**Kick-off: 100 kg factory delivery robot**

Firms that equip small factories with in-house transport want a self-driving, flat-deck delivery robot with a screen for the operator. They install fleets and service them with their own technicians. We plan 500 a year.

- Carry 100 kg at up to 1 m/s for an 8-hour shift; recharge within 6 hours.
- The usual load is a carton 530 × 400 mm and 500 mm high. Now and then a crate of 100 kg, only 250 mm long, stands at either end of the deck. The robot must not tip.
- People load it by hand: deck no higher than 400 mm.
- Footprint within 800 × 520 mm; turns round in a 1 m aisle.
- Dry, dusty concrete, friction 0.5, with 5 degree ramps. It must start on them at 0.5 m/s² and stand on them without power.
- 55 kg at most, for two people to lift.
- It must see obstacles at shin height over at least 220 degrees.
- Screen and stop button between 900 and 1,300 mm above the floor, bearing a 200 N push.
- Stop category 1 (IEC 60204-1), within 0.5 m from full speed on the level.
- One person must be able to push a stopped robot aside, even with a flat battery.
- Technicians reach fuses and plugs from above, and change a drive wheel on site, with hand tools.
- It must fit our present dock: 43.2 V, 5 A, two level contact bars centred 103.5 and 126.5 mm above the floor, and an infrared beacon at 184 mm.

Build cost: 2,800 euros. Tooling: 40,000 euros in all.

We are a medium-sized equipment maker with a machine shop, paint line, sheet-metal and welding shop, and assembly hall. Regular suppliers cast, forge, extrude, mould plastics and rubber, form composites, wind springs, cut gears and build electronics.

# The design

I start with the ramp, because it sizes the drive. The robot may weigh 55 kg, but I calculate with 60, so 160 kg loaded. On 5 degrees it pulls back with 160 × 9.81 × sin 5° = 137 N. Rolling takes about 26 N, and starting at 0.5 m/s² another 80 N. On 140 mm tyres that is 5.7 N m a wheel climbing steadily and 8.5 N m starting. Full speed is 136 rpm.

Those are low speeds and modest torques, so I can drive without gears. A gearmotor would need a wheel, hub and bearings of its own; a 5.5 inch hub motor brings them all in one bought unit, which suits the cost. It gives 6 N m rated and 15 peak. I order it with a spring-applied brake of 8 N m, because standing on the ramp without power asks 137 × 0.07 / 2 = 4.8 N m of each wheel.

The aisle settles where the wheels go. With the driven axle 80 mm from one end of a 704 mm body, the far corners sweep a circle of about 1.3 m. With it in the middle they sweep 816 mm. So: two driven wheels amidships and a castor near each corner.

**Keeping the middle wheels pressed down**

Six wheels on a rigid frame would leave the driven pair hanging over a hollow. The simple cure is a spring on each driven wheel. To start on the ramp the tyres must push 137 + 80 N, and about 17 N for the castors: 234 N. At a friction of 0.5 that needs 468 N on the pair, loaded or not. The empty robot weighs 500 N, so its four castors would share 32 N, and any margin of grip would come out of that.

I want the payload to press the tyres down instead. Each side gets a rocking arm, with the drive wheel 200 mm ahead of its pin and a rear castor behind it. The front castors stay on the frame. A centred load then puts about 305 N on each tyre.

Where the pins go is a bargain. Further forward they give more grip, but the short crate at the rear has its centre at 219 mm behind the axle. With pins at 100 mm it would tip the body back with 981 × 0.119 = 117 N m, against some 55 N m from the body's own weight. At 200 mm the crate's moment is only 19 N m.

Pins that far back leave too little on the tyres when the crate stands at the front, so a long coil spring presses each arm's nose down. It has 2.8 mm wire and 11 active coils, a rate of 2.54 N/mm, and is squeezed from 116 to 70 mm: 117 N. With the crate at the front I then estimate 250 N a tyre driving forward and 239 N in reverse. Starting on the ramp needs a friction of 234 / 500 = 0.47, or 0.49 in reverse, still with 60 kg of robot in the pull.

A crate 500 mm high at the rear is worse: on a climb it lifts the nose, and the robot stands on its tyres and rear castors alone. About the castors' contact, 313 mm behind the axle, the weights hold it down with 500 × 0.338 + 981 × 0.094 = 261 N m. The nose's 4 degrees take 42 of that, slope and start another 97. That leaves 122 / 0.313 = 390 N on the pair, and with 51 kg of robot the start needs 222 / 390 = 0.57: too much. Rear castors 40 mm further back, for which the footprint has room, would leave (122 + 59) / 0.353 = 513 N, or 0.43. Just after backing down, their wheels still touch 50 mm further forward, which leaves (48 + 59) / 0.303 = 353 N, or 0.63, until they swing round; that start has to be worked out too.

At the foot of a ramp the front castors stand about 25 mm up, 488 mm ahead of the pins, which turns the arms 3 degrees. I allow 4, with rubber at both ends.

The arm is S355 plate, 48 × 8 mm. Its worst tyre load, about 383 N, gives 383 × 0.2 − 117 × 0.262 = 45.9 N m at the pin, or 90 MPa of bending. The tyre's middle runs 58 mm outside the arm's, which adds 383 × 0.058 = 22.2 N m of twist, or 24 MPa of shear. On the climb with the nose up the rear castor governs: (1,481 − 390) / 2 = 546 N, 113 mm behind the pin, gives 62 N m or 120 MPa, against 355 MPa yield. Fatigue at the pivot's weld isn't shown, and has to be worked out with the castors' new place. The arm turns on a 12 mm steel pin in bronze bushes. The bushes' seats and the pin's holes are reamed after welding, and the dowel holes that place the motor's aluminium clamp on the arm are reamed in one jig with those seats, so that the wheels run parallel.

**Stacking 360 mm of height**

The castors are 100 mm high, and on the front pair lies a 4 mm steel pan. The battery stands between two upright walls 200 mm apart: twelve lithium iron phosphate cells in series, which suit the dock's 43.2 V. Its top is at 237 mm. An aluminium tray above it carries drive, computer and power board, and serves the first two as a heat sink. Two square tubes on the walls take the deck's load, and the mat's top lies at 360 mm.

Putting the electronics on top gives technicians the fuses and plugs as soon as the lid is off. The price is that the tray must come out before the battery can.

The body could be moulded, but a tool for a shell of 704 × 470 mm would eat most of the tooling money. Laser-cut sheet with bends and rolled corners needs none, and 500 a year is comfortable for a press brake. The frame is S235, 2 to 4 mm thick; the skin is aluminium 5052-H32, 1.2 mm, welded, ground flush and powder coated. The lid is of the same alloy, a 2 mm plate on three 1.5 mm ribs. In steel, skin and lid would weigh 12.9 kg and bring the robot to 59 kg; aluminium saves 8.5 kg. If one rib took the whole crate between the tubes, it would bear 981 × 0.226 / 8 = 27.7 N m, or 58 MPa, against a yield of about 90 MPa beside the welds. Most of the tooling money goes into the two ABS halves of the screen's housing, where bosses, ribs and screen seat come out of the mould together. Rubber sheet is cut on cheap steel-rule dies.

**One scanner in a slot**

Two scanners at opposite corners would see all round, but the brief asks for 220 degrees and the second one costs money. One scanner at the front, in a slot from 135 to 180 mm high that runs back along both sides, sees 250 degrees. The slot cuts the body's front in two, so no load may pass through it: each wall reaches forward under it as a toe 28 mm high, to the front castor. Depth cameras look out above the slot and from under the screen, where one watches the floor close in front.

The screen's lower edge is 902 mm up, as low as the brief allows: 110 mm higher, a push of about 105 N at the top would tip the empty robot forward, and here it takes 500 × 0.238 / 1.028 = 116 N. The screen stands on a mast of 1.5 mm steel sheet, 140 × 51 mm. A closed tube would be stiffer, but a lipped channel with a screwed cover lets the cables go in with their plugs on. Its weakest place is just above the foot, where the lips stop. A 200 N push at the top of the head, 635 mm higher, gives 127 N m there; the section modulus is about 1,870 mm³, so 68 MPa, against at least 140 MPa yield. The lid is notched round the mast, so it lifts off with the mast standing.

**Wires, stopping and building**

The motor leads leave the hollow shafts, hang in a loop under the pan and rise ahead of the battery through a 25 mm hole on each side, which passes their largest plug. Six cables run down the mast.

One contact of the stop button tells the drive to brake at 1.25 m/s²; the other starts a timer that cuts the drive and closes the brakes after 1.2 s, without software.

The frame is welded and coated first. Front castors, arms and springs follow, each arm held up against its 117 N while its pin goes in. Then come battery, shell, scanner from below, deck frame, mast, tray and lid. A drive wheel comes off downward with four M6 screws, once its three leads are unplugged under the lid.

**What the brief gets**

- Payload and speed: met on the level, where rolling takes 0.9 N m a wheel. A steady climb takes 5.7 against 6 rated: thin, and long ramps are to be tested.
- Shift: to be tested. 38.4 V × 25 Ah = 960 Wh lasts 8.0 h at a mean of 120 W, with no reserve. An aged battery falls short, so a larger one or a charge within the shift has to be settled before release.
- Charging: 25 Ah at 5 A is 5 h plus the tail; to be tested. Computer and head must be off meanwhile: their 36 W take about 0.9 A, and 25 / 4.1 = 6.1 h is too long.
- Carton: met; about 600 × 454 mm is free.
- Short crate: driving steadily forward on the level, all six wheels stay down, with an estimated 14 N on each front castor when it stands at the rear. There, on a start, a climb or a hard stop in reverse, the nose rises 4 degrees until the arms meet their stops. I expect no tipping; to be tested. A full stop at 1.25 m/s² while backing down a ramp can't be had with a crate 500 mm high: 145 − 72 × 2.1 = −6 N m about the rear castors would leave the tyres no load, so they skid before the robot tips, and at a friction of 0.5 slow it by less than 0.2 m/s². Castors 40 mm further back would leave 53 N m, which has to be worked out before release.
- Deck 360 mm, footprint 718 × 470 mm, turning circle 816 mm: met.
- Ramp start: 0.49 against 0.5 with the crate at the front, thin, to be tested. With a crate 500 mm high at the rear it is missed, 0.57 against 0.5; the rear castors must stand at least 40 mm further back, to be worked out with the larger stance. Standing without power: met, 8 N m against 4.8; with that crate the tyres keep (145 − 0.855 × 72) / 0.263 = 317 N, and need a friction of 129 / 317 = 0.41.
- Mass: met by calculation. Chassis 39.3, arms with stators and brakes 7.2, rotors 3.1 and castors 1.2 make about 51 kg. That leaves about 4 kg for the wires, for any larger battery and for the larger stance and the hand release asked for below, with which mass and balance have to be worked out again.
- View: met, 250 degrees.
- Dust: to be tested. The motors' bearings are sealed and there is no fan, but pan and hatch are open to the air.
- Screen and stop button: met, 902 to 1,038 mm.
- Push of 200 N: missed. The mast bears it at 68 MPa; its seat on the deck frame and the plastic head are to be tested. But the empty robot itself would tip forward at about 116 N, and pushed backward it lifts its front castors at about 33 N. It could fall on someone, the sooner for its light skin, and the brief's limits rule out a full cure: 55 kg on 520 mm of width, pushed sideways at 900 mm, tips at 540 × 0.26 / 0.9 = 156 N. The wheels must come further out, as far as the footprint allows, and the buyer must decide before release which limit gives way for the rest; ramp clearance and a sideways push have to be worked out.
- Stop: 0.4 m by calculation; category and distance to be tested. In reverse, with a crate 500 mm high at the rear, the lifted nose leaves (145 − 1.25 × 72) / 0.263 = 209 N on the driven pair for 172 N of braking. The tyres then skid at about 1.0 m/s², which takes 0.49 m and leaves nothing for delay; this too needs the rear castors further back.
- Pushing aside: met with charge, against about 26 N of rolling, by latching the stop and holding the start button. With a flat battery it is missed unless the charger is plugged in; there is no hand release, and the brakes resist with about 230 N. Before the robot is sold, one handle within reach of whoever pushes must open both brakes, and they must close again when it is let go.
- Service and dock: met; four screws free the lid, and contacts and sensor sit at the dock's heights.
- Build cost and tooling: not costed yet; both sums are needed before release. Gearless motors, one scanner and an untooled body serve it; skin and lid cost more in aluminium than in steel.

The model doesn't have the changes asked for above yet: it still has the narrow, short wheel stance, and it lacks the hand release.

design.py (build123d, millimetres) builds the pieces and their assembly, and ends with product, the parts list, where each made piece names the folder of its shop programs. Part 1 of 3:

FILE: design.py
"""The front is -y, +x is the robot's left, and the origin lies on the floor between the drive wheels."""
from itertools import chain, pairwise
from math import cos, radians, sin, tan

from build123d import *


# ---------------------------------------------------------------- body
LENGTH, WIDTH, HEIGHT, CORNER = 704, 470, 1038, 40
SKIN = 1.2
SKIRT_Z, RIM_Z = 88, 355
RIM_T, RIM_W, RIM_FRONT_W, RIM_EAR = 2, 20, 9, 50
SLOT_LOW, SLOT_HIGH, SLOT_END = 135, 180, -140
SLOT_APEX = (45, -262)  # the liner lies behind the lidar and leaves it about 250 degrees clear
FASCIA_LEAN, LIP_LEAN = 7, 15
EYE_Z, EYE = 198, (86, 22)
LIGHT_Y, LIGHT_Z, LIGHT, LIGHT_R = 108, 160, (376, 26), 6
PANE, DIFFUSER_T, PANE_LAP = 2, 3, 6
FRONT, REAR, SIDE = -LENGTH / 2, LENGTH / 2, WIDTH / 2
SIDE_IN, REAR_IN = SIDE - SKIN, REAR - SKIN
FOOT_T, FOOT, FOOT_X, FOOT_Y = 2, (30, 40, 25), 214, 200
FOOT_HOLE, FOOT_WASHER = 7.5, (4.3, 12, 1.6)  # each foot may lie 1.75 off its place on the pan; DIN 7349 washers
POST_D, POST_FOOT, POST_H = 6, 10, 14  # weld standoffs

# rear fittings, as (x, z)
TAB, TAB_Z = 200, 63
HATCH, HATCH_Z, HATCH_OPENING = (190, 88), 303, (166, 62)
HATCH_SCREWS = [(x, z) for x in (-89, 0, 89) for z in (-38, 38)]
VENT_D, VENT_PITCH, VENT_COUNT, VENT_Z = 3, (5, 4.5), (33, 5), -20
CUP_AT, CUP_D, CUP_DEPTH, CUP_R = (-155, 295), 60, 24, 6
DOCK_Z, DOCK_WINDOW = 184, (58, 38)
CONTACT, CONTACT_PROUD, CONTACT_ROUND = (82, 11, 12), 4, 4
CONTACT_Z, CONTACT_PITCH, CONTACT_SCREW_X, COLLAR = 115, 23, 28, (88, 17)
CONTACT_SEAT, SLEEVE, TERMINAL_T = CONTACT[2] - CONTACT_PROUD - SKIN, (7, 10), 0.8
BLOCK, BLOCK_R, BLOCK_Y, BLOCK_POST_X, BLOCK_SCREW = (118, 58, CONTACT_SEAT + SLEEVE[1]), 5, 4, 51, 27
SOCKET_AT, POWER_BUTTON_AT = (74, 118), (-74, 118)
SOCKET_D, SOCKET_L = 12, 16  # M12 x 1 barrel of an SF12 socket
SONAR_X, SONAR_Z, SONAR_HOLE = 15, 78, 19
REAR_SCREW_X, REAR_SCREW_Z, REAR_SCREW_HOLE = 173, (95, 137), 5
BUTTON_D, BUTTON_L, BUTTON_HOLE = 22, 26, 22.3  # 22 mm panel buttons, IEC 60947-5-1

# ---------------------------------------------------------------- frame
PAN_Z, PAN_T, PAN_HALF, PAN_FRONT, RIB_T = 100, 4, 231, -343, 3
PAN_TOP, PAN_REAR = PAN_Z + PAN_T, REAR_IN - PAN_T
WELL_Y, ARM_BAY_X, ARM_BAY_Y = 80, 107, (-96, 124)
CRANK_BAY_Y, CASTOR_BAY = 213, (99, 90)  # the rear end of a swing arm rises through the pan
REAR_BAY, PAN_WINDOW, PAN_WINDOW_Y = (184, 306), (156, 72), 250
WALL_T, WALL_X, WALL_TOP, WALL_FLANGE = 2, 100, 300, 28
WALL_FRONT, WALL_REAR, TOE_ROOT, TOE_Y, TOE_R = -205, 315, -220, -335, 6
WALL_WINDOWS = [((62, 200), (160, 110)), ((226, 206), (76, 96))]
WALL_TAB, WALL_TAB_Y, TAB_PLAY, TAB_SLOT = 20, (-200, 180), 0.2, 3
RIB_Y, RIB_H, RIB_HALF = (-240, 200), 28, 200
REAR_RIB = (92, 57)
BULKHEAD_TOP, BULKHEAD_FLANGE, BULKHEAD_TAB_X = 222, 26, 55
GUARD_FOOT, GUARD_HALF, GUARD_H, GUARD_W = 24, 50, 55, 42
GROMMET_HOLE, GROMMET_BORE = 20, 14  # with its split grommet out, a wall passes the main switch's plug, 18.4 across its corners
BUSHING_HOLE = 25  # with its split bushing out, the pan passes the phase plug, 22 across its corners, beside the motor's other leads
WALL_CABLE_Y, WALL_CABLE_Z = (LIGHT_Y, 232), 281
MOTOR_CABLE, MOTOR_LEADS = (56, -208), {"phases": (5, 2.5), "feedback": (4, -3), "brake": (3, 8)}  # each lead's diameter, and its place in the row

# ---------------------------------------------------------------- running gear
TYRE_D, TYRE_W, TRACK = 140, 44, 386
AXLE_Z = TYRE_D / 2
SHAFT_D, SHAFT_FLATS, SHAFT_BORE = 16, 14, 10.5
BRAKE_D, BRAKE_LEAD_Y = 90, -33  # 8 N m a wheel; the loaded robot asks 4.8 on a 5 degree ramp
CASTOR_X, CASTOR_Y, CASTOR_D, CASTOR_W, TRAIL = 162, 288, 75, 28, 25
CASTOR_PLATE, CASTOR_HOLES, CASTOR_T = 75, 58, 2.5

# Suspension: the front castors stand under the frame, so the body tips forward over them only. Each swing arm rocks on its pin, with the drive wheel ahead of it and a rear castor behind,
# and a long, preloaded spring on its nose presses the tyre to the floor wherever the load stands.
# The pins lie far enough back for the rated load at the deck's rear end
SWING = 4  # degrees each way: 14 at the wheel
ARM_X, ARM_W, ARM_T, ARM_Z, ARM_NOSE, ARM_R = 135, 48, 8, 84, -84, 8
CRANK_Y, CRANK_ANGLE, CRANK_R, ARM_PAD, ARM_PAD_HOLE = 207, 25, 20, 78, 36  # the arm is cranked up to the castor's mounting height
PIVOT_Y, BOSS_D, BOSS_L, BOSS_BORE = 200, 24, 54, 16
PIVOT_Z = ARM_Z - BOSS_D / 2
PIN_D, PIN_PLAY, PIN_END, PIN_LEAD, LEAD_IN = 12, 0.05, 3, 0.8, 0.5
CLIP_GROOVE, CLIP_T, CLIP_D, CLIP_PLAY = 9, 1.1, 18.5, 0.5  # DIN 6799 size 9
BUSH_L, BUSH_FLANGE, BUSH_PRESS, BUSH_BORE = 14, (22, 2), 0.04, PIN_D + 0.03  # pressing closes the bore to 12
FORK_T, FORK_WEB, FORK_EYE, END_PLAY = 4, (-36, 8), 14, 0.5  # the web ends ahead of the arm's crank
FORK_HALF = BOSS_L / 2 + BUSH_FLANGE[1] + END_PLAY + FORK_T
CLAMP, CLAMP_R, CLAMP_GAP, CLAMP_HOLES = (40, 44), 3, 1, (24, 27)  # with its screws at 5 N m it holds 100 N m on the shaft
CLAMP_X = ARM_X - (ARM_W - CLAMP[0]) / 2  # flush with the arm's inner edge; the outer edge is cut back to it, round the brake
DOWEL, DOWEL_Y, DOWEL_GRIP, GROOVE_PLAY = (5, 16), 15, 0.05, 0.05  # two ISO 8752 spring pins and the groove keep the axle within 0.15 degrees of the pivot
SADDLE_T, CAP_T = ARM_Z - AXLE_Z - CLAMP_GAP / 2, 17.5
SPRING_Y, SPRING_D, SPRING_WIRE, SPRING_COILS, SPRING_FREE, SPRING_FITTED = -62, 31, 2.8, 11, 116, 70
SEAT_FLANGE, SEAT_SPIGOT, SEAT_PLUG, SEAT_BORE, SEAT_PLAY = (36, 3), (24, 6), (23, 7.5), 19, 0.6
SPRING_Z = ARM_Z + ARM_T + SEAT_FLANGE[1]
PERCH_Z, PERCH_T, PERCH = SPRING_Z + SPRING_FITTED, 3, (54, 54, 46)
ROD_D, ROD_THREAD, ROD_ENDS, ROD_RELIEF, ROD_FLATS, ROD_LEAD = 12, 8, (15, 14), (6.4, 2), (10, 8), 1
CUSHION_D, CUSHION_BORE, CUSHION_T, BUFFER_TIP = 30, ROD_D - 0.6, 4, 22  # cushion and buffer grip the rod
LEVER = PIVOT_Y - SPRING_Y
BUMP_Z = round(PIVOT_Z + (SPRING_Z + SEAT_SPIGOT[1] - PIVOT_Z) / cos(radians(SWING)) + (LEVER + BUFFER_TIP / 2) * tan(radians(SWING)), 1)
DROOP_Z = round(PIVOT_Z + (ARM_Z - PIVOT_Z) / cos(radians(SWING)) - (LEVER + CUSHION_D / 2) * tan(radians(SWING)), 1)
ROD_L = PERCH_Z - DROOP_Z + CUSHION_T

# ---------------------------------------------------------------- battery and electronics
BATTERY, HANDLE_X, HANDLE_WELL, HANDLE_BAR = (192, 300, 130), 60, (50, 100, 30), (14, 8)
PAD, PAD_R, PAD_Z, PAD_PLAY = (150, 24, 3), 3, 20, 1  # two lie under the battery; four stand round it and leave it free to lift out
SPONGE, SPONGE_SQUEEZED, SPONGE_Y = (50, 30, 6), 4, 132  # two under the strap hold it down
BATTERY_Z, BULKHEAD_Y = PAN_TOP + PAD[2], BATTERY[1] / 2 + PAD_PLAY + PAD[2]
BATTERY_TOP = BATTERY_Z + BATTERY[2]
BATTERY_PORT, BATTERY_WINDOW = (-66, 130), (28, 36)  # the plug's grip stands 33 above the tray
STRAP_T, STRAP_W, STRAP_SCREWS = 2, 50, (28, 2 * (BULKHEAD_Y + 16))
STRAP_RISE = BATTERY_TOP + SPONGE_SQUEEZED - BULKHEAD_TOP
PILLAR_X, PILLAR_H = 84, 30
TRAY_Z, TRAY_T, TRAY_HALF, TRAY_H, TRAY_Y = BULKHEAD_TOP + PILLAR_H, 2, 95, 20, (-186, 292)  # it lifts out between the deck rails
TRAY_TOP = TRAY_Z + TRAY_T
EAR_T = 2
DRIVE, DRIVE_Y, DRIVE_HOLES = (132, 97, 31), -116, (146, 70)
COMPUTER, COMPUTER_Y, COMPUTER_HOLES = (134, 120, 44), 225, (148, 90)
IMU, IMU_AT, IMU_HOLES = (28, 28, 12), (55, -32), (38, 1)
PCB_T, BOARD, BOARD_Y, BOARD_Z = 1.6, (160, 110), 56, TRAY_Z + 10
BOARD_HOLES = [(x, y) for x in (-75, 0, 75) for y in (-50, 0, 50) if x or y]
FUSE_AT, FUSE_PEG = (-51, 28), 2.4
BOARD_JACKS = {"battery": (-58, 40), "main switch": (-20, 7), "drive": (-52, -45), "drive stop": (-37, -47), "contacts": (-38, 47), "socket": (-22, 47),
               "computer": (11, 47), "serial": (26, 47), "power button": (42, 47), "right sonar": (58, 47), "left sonar": (68, 32),
               "lidar": (-27, -47), "head": (-13, -47), "stop": (14, -47), "start": (29, -47), "right light": (43, -47), "left light": (55, -47), "outlet": (70, -32),
               "left brake": (58, -4), "right brake": (58, -13)}
LIGHT_BOARD, LIGHT_BOARD_Y, LIGHT_POST_Y, LIGHT_POST_X = (380, 44), 10, 25, (-165, -55, 55, 165)
LIDAR_Y, LIDAR_BASE, LIDAR_D, LIDAR_H, LIDAR_HOLES, LIDAR_PLAY = -303, (60, 60, 39), 46, 78, 48, 1.5
LIDAR_PORT_X, LIDAR_PORT_Z, LIDAR_CABLE_Y = 13, 14, -246.5
LIDAR_BAY, LIDAR_BAY_Y, LIDAR_PLATE, LIDAR_PLATE_HOLES = (66, 82), -295, (104, 90), (86, 56)  # the lidar comes out downward, on its plate
CAMERA, CAMERA_SCREW_X = (50, 17, 11), 18
PLATE_T, PLATE, PLATE_POST_X = 1.5, (132, 20), 60
PLUGS = {"signal": ((8, 4, 5), (10, 6, 8)), "net": ((12, 8, 10), (13, 10, 12)), "power": ((14, 7, 8), (16, 9, 14)),
         "phases": ((18, 7, 8), (20, 9, 14)), "feedback": ((16, 5, 6), (18, 7, 10)), "battery": ((12, 26, 10), (16, 30, 50))}  # nose, grip
PLUG_GRIP = 0.04  # a nose is that much wider than its socket

# ---------------------------------------------------------------- deck
DECK_T, DECK_MARGIN, MAT_T, MAT_MARGIN = 2, 4, 3, 8
DECK_Z, DECK_TOP = RIM_Z, RIM_Z + DECK_T
RAIL, RAIL_WALL, RAIL_X, RAIL_Y = 30, 1.5, 113, (-340, 320)
RAIL_SCREW_Y, RAIL_ACCESS = (-194, -72, 72, 190, 255), 13
JOIST_T, JOIST, JOIST_Y = 1.5, (340, 40), (-140, 5, 150, 300)  # three are part of the lid, the last of the frame
MAST_JOIST_T, MAST_JOIST = 3, (320, 100)
JOIST_H = DECK_Z - WALL_TOP - RAIL
DECK_SCREW, MAT_HOLE = (210, 312), 11
FINGER_HOLE, FINGER_AT = 20, (172, 266)
MAT, MAT_R = (WIDTH - 2 * MAT_MARGIN, LENGTH - 2 * MAT_MARGIN), CORNER - MAT_MARGIN

# ---------------------------------------------------------------- mast and head
MAST_W, MAST_FRONT, MAST_D, MAST_T = 140, -320, 51, 1.5
MAST_BACK = MAST_FRONT + MAST_D
FLANGE, FLANGE_R, FLANGE_Y, FLANGE_BOLTS = (208, 82, 6), 8, -297, (174, 48)
NOTCH_GAP = 3  # the lid and its mat reach round the mast, and come off without it
NOTCH_W, NOTCH_Y = FLANGE[0] + 2 * NOTCH_GAP, FLANGE_Y + FLANGE[1] / 2 + NOTCH_GAP
MAT_STRIP = (FLANGE[0], FLANGE_Y - FLANGE[1] / 2 + MAT[1] / 2)
MAST_Z, FLARE = DECK_TOP + FLANGE[2], (10, 28)
MAST_LIP, LIP_TOP, RELIEF = 18, 958, 2
COVER_SCREW_X, COVER_SCREW_Z, COVER_TOP = 60, (420, 588, 757, 925), 964
DUCT, DUCT_Y, MAST_LEADS = (104, 26), -290, {10: 4, 26: 3, 44: 3}  # x and diameter of each pair of cables
HOOD_Z, HOOD_SLOPE, HOOD_L, HOOD_WINDOW = 820, 42, 57, (114, 43)
SPLAY, CRADLE_DEPTH, CRADLE_W, CRADLE_POST_Z, CRADLE_SEAT = 24, 24, 56, 790, 15
HEAD, HEAD_R, HEAD_LEAN, HEAD_AT = (188, 157, 48), 14, 27, (0, -363, 887)  # the screen's lower edge is 902 above the floor
HEAD_WALL, BEZEL_D, DRAFT, HEAD_EDGES = 2.5, 10, 1.5, (3, 5)
GLASS, GLASS_V, PANEL = (172, 106, 1.1), 70, (164, 99, 5)
BUTTON_X, BUTTON_DEPTH, STOP_TRAVEL = 36, 28, 3
HEAD_SCREWS = [(x, v) for x in (-79, 79) for v in (12, HEAD[1] - 12)]
HEAD_MOUNTS = [(x, v) for x in (-30, 30) for v in (44, 88)]
ANDROID, ANDROID_V, ANDROID_HOLES, ANDROID_LIFT = (100, 58), 77, (90, 48), 11
SEAT_V, HEAD_DUCT, HEAD_DUCT_V = (32, 100), (72, 14), 21
SPEAKER_D, SPEAKER_V, ANTENNA_X = 28, 132, 78
JOINT_Z, HEAD_FLOOR = -14, HEAD_WALL - HEAD[2]
CARTON, CARTON_Y = (400, 530, 500), 16

# ---------------------------------------------------------------- standard parts
CLEAR = {3: 3.4, 4: 4.5, 5: 5.5, 6: 6.6, 8: 8.5}
CAP_HEADS = {5: (8.5, 5), 6: (10, 6)}
BUTTON_HEADS = {3: (5.7, 1.65), 4: (7.6, 2.2), 5: (9.5, 2.75), 6: (10.5, 3.3)}
CLINCH = {3: (4.2, 6.3, 1.5), 4: (5.4, 7.9, 2), 5: (6.4, 8.7, 2), 6: (8.7, 11, 4)}  # hole, body, height
INSERTS = {3: (4, 5), 4: (5, 6)}  # hole, length
ON, UNDER = (Align.CENTER, Align.CENTER, Align.MIN), (Align.CENTER, Align.CENTER, Align.MAX)
UP, DOWN, AHEAD, BEHIND, LEFT, RIGHT = (0, 0, 1), (0, 0, -1), (0, -1, 0), (0, 1, 0), (1, 0, 0), (-1, 0, 0)
SIDES = (1, -1)  # left, right
CORNERS = ("front left", "front right", "rear left", "rear right")


# ================================================================ helpers
def facing(at, way):
    """A place whose z points the given way."""
    return Plane(at, (0, way[0], 0) if way[0] else LEFT, way).location


def corners(size):
    return [(sx * size[0] / 2, sy * size[1] / 2) for sx in SIDES for sy in SIDES]


def bent(t, *path, r=None):
    """The section of a strip t thick that lies left of the path; every bend has an inside radius of r, or else of t."""
    r = r or t
    near = [Vector(p) for p in path]
    ways = [(b - a).normalized() for a, b in pairwise(near)]
    lefts = [Vector(-w.Y, w.X) for w in ways]
    mitres = [lefts[0], *((a + b) / (1 + a.dot(b)) for a, b in pairwise(lefts)), lefts[-1]]
    far = [p + m * t for p, m in zip(near, mitres)]
    with BuildSketch() as strip:
        Polygon(*near, *reversed(far), align=None)
        for p, q, (a, b) in zip(near[1:], far[1:], pairwise(ways)):
            outer, inner = (p, q) if a.cross(b).Z > 0 else (q, p)
            fillet(strip.vertices().sort_by_distance(outer)[0], r + t)
            fillet(strip.vertices().sort_by_distance(inner)[0], r)
    return strip.sketch


def turned(*profile):
    """A solid of revolution about z, from (radius, z) corners."""
    with BuildPart() as part:
        with BuildSketch(Plane.XZ):
            Polygon(*profile, align=None)
        revolve(axis=Axis.Z)
    return part.part


def keyed(size, depth):
    """A plug's nose, or its socket: one cut corner lets it in one way only."""
    with BuildPart() as part:
        with BuildSketch():
            Rectangle(*size)
            chamfer(vertices().sort_by_distance((*size, 0))[0], size[1] / 3)
        extrude(amount=-depth)
    return part.part


def sockets(ports):
    return [place * keyed(PLUGS[kind][0][:2], PLUGS[kind][0][2]) for kind, place in ports.values()]


def fascia_y(z):
    return FRONT + (RIM_Z - z) * tan(radians(FASCIA_LEAN))


def lip_y(z):
    return FRONT + (z - SKIRT_Z) * tan(radians(LIP_LEAN))


# ================================================================ places that pieces share
HEAD_PLACE = facing(HEAD_AT, (0, -cos(radians(HEAD_LEAN)), sin(radians(HEAD_LEAN))))  # x across, y up the screen, z out of it
HOOD_PLACE = facing((0, MAST_FRONT, HOOD_Z), (0, -cos(radians(HOOD_SLOPE)), -sin(radians(HOOD_SLOPE))))  # y up the slope
EYE_PLACE = facing((0, fascia_y(EYE_Z), EYE_Z), (0, -cos(radians(FASCIA_LEAN)), -sin(radians(FASCIA_LEAN))))
LIGHT_PLACES = [facing((s * SIDE, LIGHT_Y, LIGHT_Z), (s, 0, 0)) for s in SIDES]
CRADLE_APEX = HOOD_PLACE * Pos(0, HOOD_L / 2, -CRADLE_DEPTH)
CRADLE_FACES = [CRADLE_APEX * Rot(s * SPLAY, 0, 0) * Pos(0, s * CRADLE_SEAT, 0) for s in SIDES]  # upper, lower
CRADLE_FOOT_Y = MAST_FRONT + MAST_T + POST_H
BUTTON_SEATS = [Pos(s * BUTTON_X, HEAD[1], -BEZEL_D) * Rot(-90 - DRAFT, 0, 0) * Pos(0, BUTTON_DEPTH - BEZEL_D, 0) for s in (-1, 1)]  # stop, start


def on_rear(x, z, depth=0):
    """A place on the rear panel, depth inside its outer face: z points out and y up."""
    return Plane((x, REAR - depth, z), RIGHT, BEHIND).location


def side_view(place):
    return place.position.Y, place.position.Z


# ================================================================ shell
def leaning_block(front_y, z0, z1):
    """The body's front between two heights, its face and rounded corners leaning along front_y(z)."""
    foot, top = Vector(0, front_y(z0), z0), Vector(0, front_y(z1), z1)
    with BuildPart() as block:
        with BuildSketch(Plane(foot, LEFT, top - foot)):
            RectangleRounded(WIDTH, LENGTH / 2, CORNER, align=(Align.CENTER, Align.MIN))
        extrude(amount=LENGTH / 2, both=True)
        with Locations((0, 0, z0)):
            Box(2 * WIDTH, 2 * LENGTH, z1 - z0, align=ON, mode=Mode.INTERSECT)
    return block.part


def front_wrap(front_y, z0, z1):
    """Sheet over the face and both corners of such a block."""
    faces = [f for f in leaning_block(front_y, z0, z1).faces() if f.center().Y < front_y(z0) + CORNER and abs(f.normal_at().Z) < 0.5]
    return Solid.thicken(Shell(faces), -SKIN)


def make_fascia():
    with BuildPart() as fascia:
        add(front_wrap(fascia_y, SLOT_HIGH + SKIN, RIM_Z))
        with BuildSketch(Plane(EYE_PLACE)):
            SlotOverall(*EYE)
        extrude(amount=-2 * SKIN, mode=Mode.SUBTRACT)
    return fascia.part


def make_lip():
    with BuildPart() as lip:
        add(front_wrap(lip_y, SKIRT_Z, SLOT_LOW - SKIN))
    return lip.part


def make_shell():
    """Both sides and the rear panel in one sheet. It meets fascia and lip where their corners run out."""
    upper, lower = CORNER / cos(radians(FASCIA_LEAN)), CORNER / cos(radians(LIP_LEAN))
    floor, ceiling = SLOT_LOW - SKIN, SLOT_HIGH + SKIN
    with BuildPart() as shell:
        with BuildSketch(Plane.XY.offset(SKIRT_Z)):
            RectangleRounded(WIDTH, LENGTH, CORNER)
            RectangleRounded(WIDTH - 2 * SKIN, LENGTH - 2 * SKIN, CORNER - SKIN, mode=Mode.SUBTRACT)
        extrude(amount=RIM_Z - SKIRT_Z)
        with BuildSketch(Plane.YZ):
            Polygon((FRONT - 1, SKIRT_Z), (lip_y(SKIRT_Z) + lower, SKIRT_Z), (lip_y(floor) + lower, floor), (SLOT_END, floor), (SLOT_END, ceiling),
                    (fascia_y(ceiling) + upper, ceiling), (fascia_y(RIM_Z) + upper, RIM_Z), (FRONT - 1, RIM_Z), align=None)
        extrude(amount=WIDTH, both=True, mode=Mode.SUBTRACT)
        with BuildSketch(Plane(on_rear(0, TAB_Z))):
            RectangleRounded(TAB, 2 * (SKIRT_Z - TAB_Z), 2, align=(Align.CENTER, Align.MIN))
        extrude(amount=-SKIN)
        for place in LIGHT_PLACES:
            with BuildSketch(Plane(place)):
                RectangleRounded(*LIGHT, LIGHT_R)
            extrude(amount=-SKIN, mode=Mode.SUBTRACT)
        with BuildSketch(Plane.XZ.offset(-REAR)):
            with Locations((0, HATCH_Z)):
                RectangleRounded(*HATCH_OPENING, 6)
                with Locations(*HATCH_SCREWS):
                    Circle(CLINCH[3][0] / 2)
            with Locations(CUP_AT):
                Circle(CUP_D / 2)
            with Locations((0, DOCK_Z)):
                RectangleRounded(*DOCK_WINDOW, 2)
            with Locations(*[(0, CONTACT_Z + s * CONTACT_PITCH / 2) for s in SIDES]):
                SlotOverall(*COLLAR)
            with Locations((0, CONTACT_Z + BLOCK_SCREW)):
                Circle(CLEAR[4] / 2)
            with Locations(*[(s * REAR_SCREW_X, z) for s in SIDES for z in REAR_SCREW_Z]):
                Circle(REAR_SCREW_HOLE / 2)
            with Locations(SOCKET_AT):
                Circle(SOCKET_D / 2 + 0.15)
            with Locations(POWER_BUTTON_AT):
                Circle(BUTTON_HOLE / 2)
            with Locations(*[(s * SONAR_X, SONAR_Z) for s in SIDES]):
                Circle(SONAR_HOLE / 2)
        extrude(amount=SKIN, mode=Mode.SUBTRACT)
    return shell.part


DECK_SCREWS = corners((2 * DECK_SCREW[0], 2 * DECK_SCREW[1]))


def make_shell_rim():
    """Stiffens the shell's top edge, and is open for the mast's pad. The lid laps over it and is screwed to its corners."""
    front = fascia_y(RIM_Z - RIM_T) + CORNER / cos(radians(FASCIA_LEAN)) - CORNER + SKIN
    with BuildPart() as rim:
        with BuildSketch(), Locations((0, front)):
            RectangleRounded(2 * SIDE_IN, REAR_IN - front, CORNER - SKIN, align=(Align.CENTER, Align.MIN))
        extrude(amount=-RIM_T)
        with BuildSketch():
            with Locations((0, FRONT + RIM_FRONT_W)):
                Rectangle(WIDTH - 2 * RIM_W, LENGTH - RIM_W - RIM_FRONT_W, align=(Align.CENTER, Align.MIN))
            chamfer(vertices(), RIM_EAR)
            fillet(vertices(), 10)
            with Locations((0, FRONT)):
                Rectangle(NOTCH_W, 2 * RIM_W)
        extrude(amount=-RIM_T, mode=Mode.SUBTRACT)
        with Locations(*DECK_SCREWS):
            Hole(CLINCH[5][0] / 2)
    return rim.part


LINER_PATH = [(-SIDE_IN, SLOT_END), (-SLOT_APEX[0], SLOT_APEX[1]), SLOT_APEX, (SIDE_IN, SLOT_END)]


def slot_outline(rim):
    """The part of a level section of the body that lies ahead of the liner."""
    with BuildSketch() as outline:
        add(Pos(0, 0, -rim.center().Z) * rim)
        Polygon((-WIDTH, SLOT_END), *LINER_PATH, (WIDTH, SLOT_END), (WIDTH, REAR), (-WIDTH, REAR), align=None, mode=Mode.SUBTRACT)
    return outline.sketch


def make_slot_floor():
    rim = leaning_block(lip_y, SKIRT_Z, SLOT_LOW - SKIN).faces().filter_by(Plane.XY).sort_by(Axis.Z)[-1]
    with BuildPart() as floor:
        extrude(slot_outline(rim), SKIN, dir=UP)
        with BuildSketch(), Locations((0, LIDAR_Y)):
            RectangleRounded(LIDAR_BASE[0] + 2 * LIDAR_PLAY, LIDAR_BASE[1] + 2 * LIDAR_PLAY, 4)
        extrude(amount=SKIN, mode=Mode.SUBTRACT)
    return floor.part


def make_slot_ceiling():
    rim = leaning_block(fascia_y, SLOT_HIGH + SKIN, RIM_Z).faces().filter_by(Plane.XY).sort_by(Axis.Z)[0]
    with BuildPart() as ceiling:
        extrude(slot_outline(rim), SKIN, dir=UP)
    return ceiling.part


def make_slot_liner():
    with BuildPart() as liner:
        extrude(bent(SKIN, *LINER_PATH), SLOT_HIGH - SLOT_LOW + 2 * SKIN)
    return liner.part


def make_shell_foot():
    """Stands the shell on the pan; the origin lies in its heel."""
    with BuildPart() as foot:
        extrude(Plane.XZ * bent(FOOT_T, (-FOOT[0], 0), (0, 0), (0, FOOT[2])), FOOT[1] / 2, both=True)
        with Locations((FOOT_X - SIDE_IN, 0, FOOT_T)):
            Hole(CLINCH[4][0] / 2)
    return foot.part


def make_switch_cup():
    with BuildPart() as cup:
        Cylinder(CUP_D / 2 + SKIN, CUP_DEPTH, align=ON)
        fillet(cup.edges().sort_by(Axis.Z)[0], CUP_R + SKIN)
        offset(amount=-SKIN, openings=cup.faces().sort_by(Axis.Z)[-1])
        Hole(BUTTON_HOLE / 2)
    return cup.part


def make_hatch():
    with BuildPart() as hatch:
        with BuildSketch():
            RectangleRounded(*HATCH, 4)
            with Locations(*HATCH_SCREWS):
                Circle(CLEAR[3] / 2, mode=Mode.SUBTRACT)
            with Locations((0, VENT_Z)), GridLocations(*VENT_PITCH, *VENT_COUNT):
                Circle(VENT_D / 2, mode=Mode.SUBTRACT)
        extrude(amount=SKIN)
    return hatch.part


def make_pane(opening, lap, t):
    """Acrylic that is taped behind an opening."""
    with BuildPart() as pane:
        with BuildSketch():
            RectangleRounded(opening[0] + 2 * PANE_LAP, opening[1] + 2 * lap, 3)
        extrude(amount=t)
    return pane.part


def make_front_window():
    return make_pane(EYE, 4, PANE)


def make_dock_window():
    return make_pane(DOCK_WINDOW, PANE_LAP, PANE)


def make_hood_window():
    return make_pane(HOOD_WINDOW, 4, PANE)


def make_diffuser():
    return make_pane(LIGHT, PANE_LAP, DIFFUSER_T)


def make_light_board():
    """Its LEDs lie along y = 0."""
    with BuildPart() as board:
        with BuildSketch():
            with Locations((0, LIGHT_BOARD_Y)):
                Rectangle(*LIGHT_BOARD)
            with Locations(*[(x, LIGHT_POST_Y) for x in LIGHT_POST_X]):
                Circle(1.6, mode=Mode.SUBTRACT)
        extrude(amount=PCB_T)
    return board.part


def make_sensor_plate():
    with BuildPart() as plate:
        with BuildSketch():
            RectangleRounded(*PLATE, 3)
            with Locations(*[(s * x, 0) for s in SIDES for x in (CAMERA_SCREW_X, PLATE_POST_X)]):
                Circle(CLEAR[3] / 2, mode=Mode.SUBTRACT)
        extrude(amount=PLATE_T)
    return plate.part


CONTACT_ROWS = [(0, s * CONTACT_PITCH / 2) for s in SIDES]
CONTACT_SCREWS = [(s * CONTACT_SCREW_X, y) for _, y in CONTACT_ROWS for s in SIDES]
LEAD_SCREWS, PLAIN_SCREWS, SLEEVE_HOLE = CONTACT_SCREWS[::3], CONTACT_SCREWS[1:3], SLEEVE[0] + 0.3  # one of each on either contact
CONTACT_TAP = (7, 9)  # thread, drill
BLOCK_COLLAR, BLOCK_POCKET, BLOCK_BORE = (COLLAR[0] - 0.6, COLLAR[1] - 0.6), (CONTACT[0] + 0.4, CONTACT[1] + 0.4), POST_FOOT + 1


def make_contact_block():
    """Insulates the charging contacts; z = 0 lies against the inside of the rear panel."""
    with BuildPart() as block:
        with BuildSketch(), Locations((0, BLOCK_Y)):
            RectangleRounded(*BLOCK[:2], BLOCK_R)
        extrude(amount=-BLOCK[2])
        with BuildSketch(), Locations(*CONTACT_ROWS):
            SlotOverall(*BLOCK_COLLAR)
        extrude(amount=SKIN)
        with BuildSketch(Plane.XY.offset(SKIN)), Locations(*CONTACT_ROWS):
            SlotOverall(*BLOCK_POCKET)
        extrude(amount=-SKIN - CONTACT_SEAT, mode=Mode.SUBTRACT)
        with Locations(*PLAIN_SCREWS):
            Hole(CLEAR[4] / 2)
        with Locations(*LEAD_SCREWS):
            Hole(SLEEVE_HOLE / 2)  # a brass sleeve takes the current from contact to terminal
        with Locations(*[(s * BLOCK_POST_X, 0) for s in SIDES]):
            CounterBoreHole(CLEAR[3] / 2, BLOCK_BORE / 2, POST_H)
        with Locations((0, BLOCK_SCREW)):
            Hole(2)  # M4
    return block.part


def make_contact():
    with BuildPart() as contact:
        with BuildSketch():
            SlotOverall(*CONTACT[:2])
        extrude(amount=CONTACT[2])
        fillet(contact.edges().group_by(Axis.Z)[-1], CONTACT_ROUND)
        with Locations(*[(s * CONTACT_SCREW_X, 0) for s in SIDES]):
            Cylinder(2, CONTACT_TAP[0], align=ON, mode=Mode.SUBTRACT)  # M4
            Cylinder(1.65, CONTACT_TAP[1], align=ON, mode=Mode.SUBTRACT)
    return contact.part


# ================================================================ welded frame
CASTORS = [(sx * CASTOR_X, sy * CASTOR_Y) for sy in (-1, 1) for sx in SIDES]
CASTOR_BOLTS = [[(x + dx, y + dy) for dx, dy in corners((CASTOR_HOLES, CASTOR_HOLES))] for x, y in CASTORS]
FRONT_CASTOR_BOLTS = CASTOR_BOLTS[0] + CASTOR_BOLTS[1]
LIDAR_SCREWS = [(x, LIDAR_Y + y) for x, y in corners((LIDAR_HOLES, LIDAR_HOLES))]
LIDAR_PLATE_SCREWS = [(x, LIDAR_BAY_Y + y) for x, y in corners(LIDAR_PLATE_HOLES)]
FEET, PILLARS = corners((2 * FOOT_X, 2 * FOOT_Y)), corners((2 * PILLAR_X, STRAP_SCREWS[1]))


def make_base_pan():
    with BuildPart() as pan:
        with BuildSketch() as plan:
            with Locations((0, (PAN_FRONT + PAN_REAR) / 2)):
                RectangleRounded(2 * PAN_HALF, PAN_REAR - PAN_FRONT, CORNER - 2)
            for s in SIDES:  # wheel well, and the bays for both ends of the swing arm
                with Locations((s * PAN_HALF, 0)):
                    Rectangle(2 * (PAN_HALF - ARM_X), 2 * WELL_Y, mode=Mode.SUBTRACT)
                with Locations((s * ARM_X, sum(ARM_BAY_Y) / 2)):
                    RectangleRounded(2 * (ARM_X - ARM_BAY_X), ARM_BAY_Y[1] - ARM_BAY_Y[0], 2 * ARM_R, mode=Mode.SUBTRACT)
                with Locations((s * ARM_X, CRANK_BAY_Y)):
                    RectangleRounded(2 * (ARM_X - ARM_BAY_X), CASTOR_Y - CRANK_BAY_Y, ARM_R, align=(Align.CENTER, Align.MIN), mode=Mode.SUBTRACT)
                with Locations((s * (ARM_BAY_X + CASTOR_BAY[0] / 2), CASTOR_Y)):
                    RectangleRounded(*CASTOR_BAY, ARM_R, mode=Mode.SUBTRACT)
                fillet(plan.vertices().sort_by_distance((s * (2 * ARM_X - ARM_BAY_X), CASTOR_Y - CASTOR_BAY[1] / 2, 0))[0], ARM_R)
            with Locations((0, PAN_WINDOW_Y)):
                RectangleRounded(*PAN_WINDOW, 15, mode=Mode.SUBTRACT)
            with Locations((0, PAN_REAR)):
                RectangleRounded(REAR_BAY[0], 2 * (PAN_REAR - REAR_BAY[1]), 6, mode=Mode.SUBTRACT)
            with Locations((0, LIDAR_BAY_Y)):
                RectangleRounded(*LIDAR_BAY, 4, mode=Mode.SUBTRACT)
            with Locations(*[(s * (WALL_X + WALL_T / 2), y) for s in SIDES for y in WALL_TAB_Y]):
                Rectangle(TAB_SLOT, WALL_TAB + TAB_PLAY, mode=Mode.SUBTRACT)
            with Locations(*corners((2 * BULKHEAD_TAB_X, 2 * BULKHEAD_Y + WALL_T))):
                Rectangle(WALL_TAB + TAB_PLAY, TAB_SLOT, mode=Mode.SUBTRACT)
            for places, d in ((FRONT_CASTOR_BOLTS, CLINCH[6][0]), (LIDAR_PLATE_SCREWS, CLINCH[4][0]), (FEET, FOOT_HOLE), ([(s * MOTOR_CABLE[0], MOTOR_CABLE[1]) for s in SIDES], BUSHING_HOLE)):
                with Locations(*places):
                    Circle(d / 2, mode=Mode.SUBTRACT)
        extrude(amount=PAN_T)
    return pan.part


def make_lidar_plate():
    with BuildPart() as plate:
        with BuildSketch():
            with Locations((0, LIDAR_BAY_Y)):
                RectangleRounded(*LIDAR_PLATE, 6)
            with Locations(*LIDAR_SCREWS):
                Circle(CLEAR[3] / 2, mode=Mode.SUBTRACT)
            with Locations(*LIDAR_PLATE_SCREWS):
                Circle(CLEAR[4] / 2, mode=Mode.SUBTRACT)
        extrude(amount=RIB_T)
    return plate.part


def make_left_wall():
    """Carries the deck; its toe reaches under the lidar slot to the front castor. x = 0 is its inner face."""
    toe_top, rib_top = PAN_TOP + RIB_H, SKIRT_Z + 1 + REAR_RIB[1]
    heel_top = rib_top + PAN_REAR - WALL_REAR
    with BuildPart() as wall:
        with BuildSketch(Plane.YZ) as side:
            Polygon((TOE_Y, PAN_TOP), (PAN_REAR, PAN_TOP), (PAN_REAR, rib_top), (WALL_REAR, heel_top), (WALL_REAR, WALL_TOP - 3 * WALL_T),
                    (WALL_FRONT, WALL_TOP - 3 * WALL_T), (TOE_ROOT, SLOT_HIGH), (TOE_ROOT, toe_top), (TOE_Y, toe_top), align=None)
            for corner in ((TOE_ROOT, toe_top, 0), (WALL_REAR, heel_top, 0)):
                fillet(side.vertices().sort_by_distance(corner)[0], TOE_R)
            with Locations(*[(y, PAN_TOP) for y in WALL_TAB_Y]):
                Rectangle(WALL_TAB, 2 * PAN_T - 1)
            with Locations(*[(y, PAN_TOP) for y in RIB_Y]):
                Rectangle(RIB_T + TAB_PLAY, RIB_H + TAB_PLAY, mode=Mode.SUBTRACT)
            for centre, size in WALL_WINDOWS:
                with Locations(centre):
                    RectangleRounded(*size, 15, mode=Mode.SUBTRACT)
            with Locations(*[(y, WALL_CABLE_Z) for y in WALL_CABLE_Y]):
                Circle(GROMMET_HOLE / 2, mode=Mode.SUBTRACT)
        extrude(amount=WALL_T)
        extrude(Plane.XZ.offset(-WALL_REAR) * bent(WALL_T, (WALL_FLANGE, WALL_TOP), (0, WALL_TOP), (0, WALL_TOP - 3 * WALL_T)), WALL_REAR - WALL_FRONT)
        with Locations(*[(RAIL_X - WALL_X, y, WALL_TOP) for y in RAIL_SCREW_Y]):
            Hole(CLINCH[6][0] / 2)
    return wall.part


def make_right_wall():
    with BuildPart() as wall:
        mirror(make_left_wall(), Plane.YZ)
    return wall.part


def make_cross_rib():
    """Half-lapped with both walls: one beside the front castors, one over the pivot pins."""
    with BuildPart() as rib:
        with BuildSketch():
            Rectangle(2 * RIB_HALF, RIB_H, align=(Align.CENTER, Align.MIN))
            chamfer(vertices().group_by(Axis.Y)[-1], RIB_H / 2)
            with Locations(*[(s * (WALL_X + WALL_T / 2), RIB_H) for s in SIDES]):
                Rectangle(TAB_SLOT, RIB_H, mode=Mode.SUBTRACT)
        extrude(amount=RIB_T)
    return rib.part


REAR_RIB_HOLES = [(REAR_SCREW_X - WALL_X, z - SKIRT_Z - 1) for z in REAR_SCREW_Z]


def make_rear_rib():
    """Closes the frame behind a castor, and takes two of the shell's screws."""
    with BuildPart() as rib:
        with BuildSketch():
            RectangleRounded(*REAR_RIB, 2, align=(Align.MIN, Align.MIN))
            with Locations(*REAR_RIB_HOLES):
                Circle(2, mode=Mode.SUBTRACT)  # M4, tapped after welding
        extrude(amount=PAN_T)
    return rib.part


def make_bulkhead():
    """An end of the battery bay; y = 0 is the face toward the battery."""
    height = BULKHEAD_TOP - PAN_TOP
    with BuildPart() as bulkhead:
        extrude(Plane.YZ * bent(WALL_T, (BULKHEAD_FLANGE, height), (0, height), (0, 0)), WALL_X, both=True)
        with BuildSketch(Plane.XZ), Locations(*[(s * BULKHEAD_TAB_X, 0) for s in SIDES]):
            Rectangle(WALL_TAB, 2 * PAN_T - 1)
        extrude(amount=-WALL_T)
        with BuildSketch(Plane.XZ), Locations((0, height * 0.6)):
            RectangleRounded(130, 50, 15)
        extrude(amount=-WALL_T, mode=Mode.SUBTRACT)
        with Locations(*[(s * STRAP_SCREWS[0] / 2, STRAP_SCREWS[1] / 2 - BULKHEAD_Y, height) for s in SIDES]):
            Hole(CLINCH[5][0] / 2)
        with Locations(*[(s * PILLAR_X, STRAP_SCREWS[1] / 2 - BULKHEAD_Y, height) for s in SIDES]):
            Hole(CLINCH[4][0] / 2)
    return bulkhead.part


def make_wheel_guard():
    with BuildPart() as guard:
        extrude(Plane.YZ * bent(WALL_T, (-WELL_Y - GUARD_FOOT, 0), (-WELL_Y, 0), (-GUARD_HALF, GUARD_H), (GUARD_HALF, GUARD_H), (WELL_Y, 0), (WELL_Y + GUARD_FOOT, 0)), GUARD_W / 2, both=True)
    return guard.part


def make_pivot_fork():
    """Hangs under the pan; the origin lies on the pivot."""
    top, tip, (ahead, back) = PAN_Z - PIVOT_Z, -FORK_EYE, FORK_WEB
    with BuildPart() as fork:
        extrude(Plane.XZ * bent(FORK_T, (FORK_HALF, tip), (FORK_HALF, top), (-FORK_HALF, top), (-FORK_HALF, tip)), ahead, both=True)
        with BuildSketch(Plane.YZ):
            Polygon((ahead, top), (ahead, tip), (FORK_EYE, tip), (FORK_EYE, PIN_D / 2), (back, PIN_D), (back, top), align=None)
            chamfer(vertices().group_by(Axis.Y)[0], 8)
        extrude(amount=FORK_HALF, both=True, mode=Mode.INTERSECT)
        Cylinder(PIN_D / 2, 3 * FORK_HALF, rotation=(0, 90, 0), mode=Mode.SUBTRACT)  # reamed in line after welding
        eyes = fork.edges().filter_by(GeomType.CIRCLE).filter_by(lambda edge: edge.is_closed).sort_by(Axis.X)
        chamfer([eyes[0], eyes[-1]], LEAD_IN)
    return fork.part


def make_spring_perch():
    """Welded to the wall at x = 0; the spring bears on z = 0."""
    reach, half, low = PERCH[0], PERCH[1] / 2, PERCH_T - PERCH[2]
    with BuildPart() as perch:
        extrude(Plane.YZ * bent(PERCH_T, (half, low), (half, PERCH_T), (-half, PERCH_T), (-half, low)), reach)
        with BuildSketch(Plane.XZ):
            Polygon((reach / 3, low), (reach, low), (reach, low / 2), align=None)
        extrude(amount=half, both=True, mode=Mode.SUBTRACT)
        with Locations((ARM_X - WALL_X - WALL_T, 0, PERCH_T)):
            Hole(CLEAR[8] / 2)
    return perch.part


# ================================================================ suspension
DOWELS = [(0, s * DOWEL_Y) for s in SIDES]
ARM_RISE, ARM_PAD_AT = PAN_Z - ARM_Z, (CASTOR_X - ARM_X, CASTOR_Y)
ARM_BOLTS = [(x - ARM_X, y) for x, y in CASTOR_BOLTS[2]]
ARM_CLAMP_BOLTS, ARM_DOWELS = ([(CLAMP_X - ARM_X + x, y) for x, y in holes] for holes in (corners(CLAMP_HOLES), DOWELS))


def make_left_swing_arm():
    """The origin lies over the axle. The castor is screwed under the pad at its rear end."""
    knee = CRANK_Y + ARM_RISE / tan(radians(CRANK_ANGLE))
    with BuildPart() as arm:
        extrude(Plane.YZ * bent(ARM_T, (ARM_NOSE, 0), (CRANK_Y, 0), (knee, ARM_RISE), (REAR, ARM_RISE), r=CRANK_R), ARM_PAD, both=True)
        with BuildSketch():
            with Locations((0, ARM_NOSE)):
                RectangleRounded(ARM_W, CASTOR_Y - ARM_NOSE, ARM_R, align=(Align.CENTER, Align.MIN))
            with Locations(ARM_PAD_AT):
                RectangleRounded(ARM_PAD, ARM_PAD, ARM_R)
                Circle(ARM_PAD_HOLE / 2, mode=Mode.SUBTRACT)
            for corner in ((ARM_W / 2, CASTOR_Y - ARM_PAD / 2, 0), (ARM_PAD_AT[0] - ARM_PAD / 2, CASTOR_Y, 0)):
                fillet(vertices().sort_by_distance(corner)[0], 3)
            with Locations((ARM_W / 2, 0)):  # room for the brake
                RectangleRounded(2 * (ARM_W - CLAMP[0]), BRAKE_D + ARM_R, 6, mode=Mode.SUBTRACT)
            with Locations((0, SPRING_Y)):
                Circle(SEAT_PLUG[0] / 2, mode=Mode.SUBTRACT)
            with Locations(*ARM_CLAMP_BOLTS, *ARM_BOLTS):
                Circle(3, mode=Mode.SUBTRACT)  # M6
            with Locations(*ARM_DOWELS):
                Circle(DOWEL[0] / 2, mode=Mode.SUBTRACT)  # reamed after welding, in one jig with the boss
        extrude(amount=ARM_RISE + ARM_T, mode=Mode.INTERSECT)
    return arm.part


def make_right_swing_arm():
    with BuildPart() as arm:
        mirror(make_left_swing_arm(), Plane.YZ)
    return arm.part


def make_pivot_boss():
    with BuildPart() as boss:
        Cylinder(BOSS_D / 2, BOSS_L)
        Hole(BOSS_BORE / 2)  # reamed after welding
        chamfer(boss.edges().filter_by(GeomType.CIRCLE), LEAD_IN)
    return boss.part


def make_pivot_bush():
    """z = 0 is the shoulder that stops on the boss."""
    bore, seat, rim = BUSH_BORE / 2, (BOSS_BORE + BUSH_PRESS) / 2, BUSH_FLANGE[0] / 2
    with BuildPart() as bush:
        add(turned((bore, -BUSH_FLANGE[1]), (rim, -BUSH_FLANGE[1]), (rim, 0), (seat, 0), (seat, BUSH_L), (bore, BUSH_L)))
        rings = bush.edges().filter_by(GeomType.CIRCLE).group_by(Axis.Z)
        chamfer([*rings[-1], rings[0].sort_by(SortBy.RADIUS)[0]], LEAD_IN)
    return bush.part


GROOVE_Z, GROOVE_W = FORK_HALF + CLIP_PLAY, CLIP_T + 0.1
PIN_L = 2 * (GROOVE_Z + GROOVE_W + PIN_END)


def make_pivot_pin():
    with BuildPart() as pin:
        Cylinder((PIN_D - PIN_PLAY) / 2, PIN_L)
        chamfer(pin.edges().filter_by(GeomType.CIRCLE), PIN_LEAD)
        with BuildSketch(Plane.XZ), Locations(*[(CLIP_GROOVE / 2, s * (GROOVE_Z + GROOVE_W / 2)) for s in SIDES]):
            Rectangle(PIN_D, GROOVE_W, align=(Align.MIN, Align.CENTER))
        revolve(axis=Axis.Z, mode=Mode.SUBTRACT)
    return pin.part


CLAMP_GROOVE = (SHAFT_D + GROOVE_PLAY, (SHAFT_FLATS - CLAMP_GAP) / 2)

def make_clamp_half(t):
    """Saddle and cap grip the motor shaft's flats, and stay a gap apart; z = 0 is the grooved face."""
    with BuildPart() as clamp:
        with BuildSketch():
            RectangleRounded(*CLAMP, CLAMP_R)
        extrude(amount=-t)
        Box(2 * CLAMP[0], *CLAMP_GROOVE, align=UNDER, mode=Mode.SUBTRACT)
        with Locations(*corners(CLAMP_HOLES)):
            Hole(CLEAR[6] / 2)
    return clamp.part


def make_shaft_saddle():
    with BuildPart() as saddle:
        add(make_clamp_half(SADDLE_T))
        with Locations(*[(x, y, -SADDLE_T) for x, y in DOWELS]):
            Hole(DOWEL[0] / 2)
    return saddle.part


def make_shaft_cap():
    return make_clamp_half(CAP_T)


def make_spring_seat():
    """z = 0 lies on the arm."""
    bore, plug, rim, spigot, top = SEAT_BORE / 2, (SEAT_PLUG[0] - SEAT_PLAY) / 2, SEAT_FLANGE[0] / 2, SEAT_SPIGOT[0] / 2, SEAT_FLANGE[1] + SEAT_SPIGOT[1]
    with BuildPart() as seat:
        add(turned((bore, -SEAT_PLUG[1]), (plug, -SEAT_PLUG[1]), (plug, 0), (rim, 0), (rim, SEAT_FLANGE[1]), (spigot, SEAT_FLANGE[1]), (spigot, top), (bore, top)))
        rings = seat.edges().filter_by(GeomType.CIRCLE).group_by(Axis.Z)
        chamfer([ends.sort_by(SortBy.RADIUS)[-1] for ends in (rings[0], rings[-1])], LEAD_IN)
    return seat.part


def make_guide_rod():
    """Hangs from the perch by its shoulder at z = 0; both ends are M8."""
    body, thread, relief = ROD_D / 2, ROD_THREAD / 2, ROD_RELIEF[0] / 2
    with BuildPart() as rod:
        add(turned((0, ROD_ENDS[0]), (thread, ROD_ENDS[0]), (thread, ROD_RELIEF[1]), (relief, ROD_RELIEF[1]), (relief, 0), (body, 0), (body, -ROD_L),
                   (relief, -ROD_L), (relief, -ROD_L - ROD_RELIEF[1]), (thread, -ROD_L - ROD_RELIEF[1]), (thread, -ROD_L - ROD_ENDS[1]), (0, -ROD_L - ROD_ENDS[1])))
        rings = rod.edges().filter_by(GeomType.CIRCLE).sort_by(Axis.Z)
        chamfer([rings[0], rings[-1]], ROD_LEAD)
        with Locations(*[(0, s * (ROD_FLATS[0] + ROD_D) / 2) for s in SIDES]):
            Box(ROD_D, ROD_D, ROD_FLATS[1], align=UNDER, mode=Mode.SUBTRACT)  # for a 10 spanner
    return rod.part


def make_spring():
    with BuildPart() as spring:
        Cylinder(SPRING_D / 2, SPRING_FITTED, align=ON)
        Hole(SPRING_D / 2 - SPRING_WIRE)
    return spring.part


def make_bump_buffer():
    """Its root centres the top of the spring."""
    bore, root, tip = CUSHION_BORE / 2, SEAT_SPIGOT[0] / 2, BUMP_Z - PERCH_Z
    return turned((bore, 0), (root, 0), (root, -8), (BUFFER_TIP / 2, -14), (BUFFER_TIP / 2, tip), (bore, tip))


def make_ring(bore, outside, t):
    with BuildPart() as ring:
        Cylinder(outside / 2, t, align=ON)
        Hole(bore / 2)
    return ring.part


def make_droop_cushion():
    return make_ring(CUSHION_BORE, CUSHION_D, CUSHION_T)


# ================================================================ hub motor with its brake: one bought unit, z outward along the axle from the tyre's middle
RIM_R, CAN_R, GAP_R, POLES, SLOTS, STACK = 58, 54, 49, 30, 27, 12.5
TOOTH_W, SLOT_R, SLOT_LINER = 5, (32, 48), 0.2  # the teeth have parallel sides, and each carries 24 turns
BEARING, BEARING_Z = (17, 35, 10), (-22, 12)  # 6003-2RS
HUB_RELIEF = (14, 1)  # radius and depth: the hub bears on the outer ring only
LEAD_EXIT_D, LEAD_EXIT_Z = 6, -7.5  # the leads leave the shaft's bore between bearing and stator
SHAFT_END, CLAMP_FACE = CLAMP_X - CLAMP[0] / 2 - 2 - TRACK / 2, CLAMP_X + CLAMP[0] / 2 - TRACK / 2
FACE_Z = TYRE_W / 2
BRAKE_PLATE_T, DISC_D, DISC_T, DISC_HEX, ARMATURE_T, BRAKE_GAP = 2, 76, 3, 36, 3.5, 0.2
COIL, BRAKE_SPACER, BRAKE_SPACER_R, BRAKE_SPRING_R, BRAKE_SPRING_L = (50, 77, 5.5), 5, 41.5, 16, 7
HEX_SETBACK = 0.5  # the hexagon ends inside the disc, so the armature presses on the linings as they wear
BRAKE_PLATE_Z = -FACE_Z - 1 - BRAKE_PLATE_T
ARMATURE_Z = BRAKE_PLATE_Z - DISC_T - BRAKE_GAP
SHAFT_SHOULDER = ARMATURE_Z - ARMATURE_T


def make_motor_shaft():
    with BuildPart() as shaft:
        add(turned((0, SHAFT_END), (SHAFT_D / 2 - 0.5, SHAFT_END), (SHAFT_D / 2, SHAFT_END + 0.5), (SHAFT_D / 2, SHAFT_SHOULDER), (BEARING[0] / 2, SHAFT_SHOULDER), (BEARING[0] / 2, -12),
                   (10.5, -12), (10.5, 12), (BEARING[0] / 2, 12), (BEARING[0] / 2, FACE_Z - 1), (0, FACE_Z - 1)))
        with Locations(*[(0, s * SHAFT_FLATS, SHAFT_END) for s in SIDES]):
            Box(2 * SHAFT_D, SHAFT_FLATS, SHAFT_SHOULDER - SHAFT_END, align=ON, mode=Mode.SUBTRACT)
        with Locations((0, 0, SHAFT_END)):
            Cylinder(SHAFT_BORE / 2, -SHAFT_END - 4, align=ON, mode=Mode.SUBTRACT)  # the cables' way
        with Locations((0, 0, LEAD_EXIT_Z)):
            Cylinder(LEAD_EXIT_D / 2, 2 * SHAFT_D, rotation=(0, 90, 0), mode=Mode.SUBTRACT)
    return shaft.part


def stator_slots(inset=0):
    """The rooms between the teeth, less inset all round."""
    half = radians(180 / SLOTS)
    flank = [(r, r * tan(half) - (TOOTH_W / 2 + inset) / cos(half)) for r in (SLOT_R[0] + inset, SLOT_R[1] - inset)]
    with BuildSketch() as slots, PolarLocations(0, SLOTS):
        Polygon(*[(r, -w) for r, w in flank], *reversed(flank), align=None)
    return slots.sketch


def make_motor_stator():
    """A ring of 0.5 mm electrical steel laminations on a spoked carrier."""
    with BuildPart() as stator:
        with BuildSketch():
            Circle(GAP_R)
            Circle(29, mode=Mode.SUBTRACT)
            add(stator_slots(), mode=Mode.SUBTRACT)
            with PolarLocations(47.5, SLOTS):
                Rectangle(4, 1.6, mode=Mode.SUBTRACT)
        extrude(amount=STACK, both=True)
        with BuildSketch():
            Circle(29)
            Circle(10.5, mode=Mode.SUBTRACT)
            with PolarLocations(21, 6):
                Circle(5.5, mode=Mode.SUBTRACT)
        extrude(amount=4, both=True)
    return stator.part


def make_motor_winding():
    root, tip = SLOT_R
    with BuildPart() as winding:
        extrude(stator_slots(SLOT_LINER), STACK, both=True)
        for s in SIDES:
            add(turned((root, s * STACK), (tip, s * STACK), (tip, s * 14), (tip - 2, s * 16), (root + 2, s * 16), (root, s * 14)))
    return winding.part


def make_motor_encoder():
    """Board with the encoder's read head and the Hall sensors."""
    with BuildPart() as board:
        add(turned((14, -4), (28, -4), (28, -5.6), (14, -5.6)))
        with Locations((0, 0, -5.6)), PolarLocations(21, 4):
            Box(5, 5, 2, align=UNDER)
    return board.part


def make_motor_code_ring():
    return turned((18, -12), (23, -12), (23, -8.6), (18, -8.6))


def make_motor_magnets():
    """Steel ring with its N35SH magnets."""
    with BuildPart() as ring:
        with BuildSketch():
            Circle(CAN_R)
            Circle(GAP_R + 0.5, mode=Mode.SUBTRACT)
            with PolarLocations(GAP_R + 1, POLES):
                Rectangle(3, 1.2, mode=Mode.SUBTRACT)
        extrude(amount=STACK + 1, both=True)
    return ring.part


def make_motor_hub():
    relief, floor = HUB_RELIEF[0], FACE_Z + HUB_RELIEF[1]
    with BuildPart() as hub:
        add(turned((0, FACE_Z + 3), (17, FACE_Z + 3), (21, FACE_Z), (24, FACE_Z - 2), (48, FACE_Z - 2), (50, FACE_Z), (RIM_R, FACE_Z), (RIM_R, 4 - FACE_Z), (CAN_R, 4 - FACE_Z),
                   (CAN_R, 17), (22, 17), (22, BEARING_Z[1]), (BEARING[1] / 2, BEARING_Z[1]), (BEARING[1] / 2, FACE_Z), (relief, FACE_Z), (relief, floor), (0, floor)))
        with Locations((0, 0, FACE_Z - 2)), PolarLocations(35, 6):
            Box(32, 5, 2, align=ON)
    return hub.part


def make_motor_cover():
    with BuildPart() as cover:
        add(turned((RIM_R, -FACE_Z), (RIM_R, 4 - FACE_Z), (23, 4 - FACE_Z), (23, -12), (BEARING[1] / 2, -12), (BEARING[1] / 2, -FACE_Z)))
        with BuildSketch(Plane.XY.offset(-FACE_Z)):  # holds the seal, and turns the brake's disc
            RegularPolygon(DISC_HEX / 2, 6, major_radius=False)
            Circle(13, mode=Mode.SUBTRACT)
        extrude(amount=BRAKE_PLATE_Z - DISC_T + HEX_SETBACK + FACE_Z)
        with Locations((0, 0, -FACE_Z)), PolarLocations(CAN_R, 6):
            Cylinder(3, 2, align=UNDER)  # heads of its screws
    return cover.part


def make_motor_seal():
    lip = BEARING[0] / 2 - 0.6
    return turned((lip, -FACE_Z - 4.5), (13, -FACE_Z - 4.5), (13, -FACE_Z - 0.5), (11, -FACE_Z - 0.5), (11, -FACE_Z - 3), (lip, -FACE_Z - 3))


def make_brake_magnet():
    """Sits on the shaft's flats, between its shoulder and the clamp. Without current its six springs press armature and disc against the end plate."""
    with BuildPart() as magnet:
        add(turned((0, CLAMP_FACE), (12, CLAMP_FACE), (12, CLAMP_FACE + 1), (BRAKE_D / 2, CLAMP_FACE + 1), (BRAKE_D / 2, SHAFT_SHOULDER), (0, SHAFT_SHOULDER)))
        with BuildSketch(Plane.XY.offset(SHAFT_SHOULDER)):
            Circle(SHAFT_D / 2)
            Rectangle(SHAFT_D, SHAFT_FLATS, mode=Mode.INTERSECT)
        extrude(amount=CLAMP_FACE - SHAFT_SHOULDER, mode=Mode.SUBTRACT)
        add(make_brake_coil(), mode=Mode.SUBTRACT)
        with BuildSketch(Plane.XY.offset(SHAFT_SHOULDER)), PolarLocations(BRAKE_SPRING_R, 6):
            Circle(3.5)
            Circle(3, mode=Mode.SUBTRACT)
            Circle(2)
        extrude(amount=-BRAKE_SPRING_L, mode=Mode.SUBTRACT)
    return magnet.part


def make_brake_coil():
    inner, outer, floor = COIL[0] / 2, COIL[1] / 2, SHAFT_SHOULDER - COIL[2]
    return turned((inner, floor), (outer, floor), (outer, SHAFT_SHOULDER), (inner, SHAFT_SHOULDER))
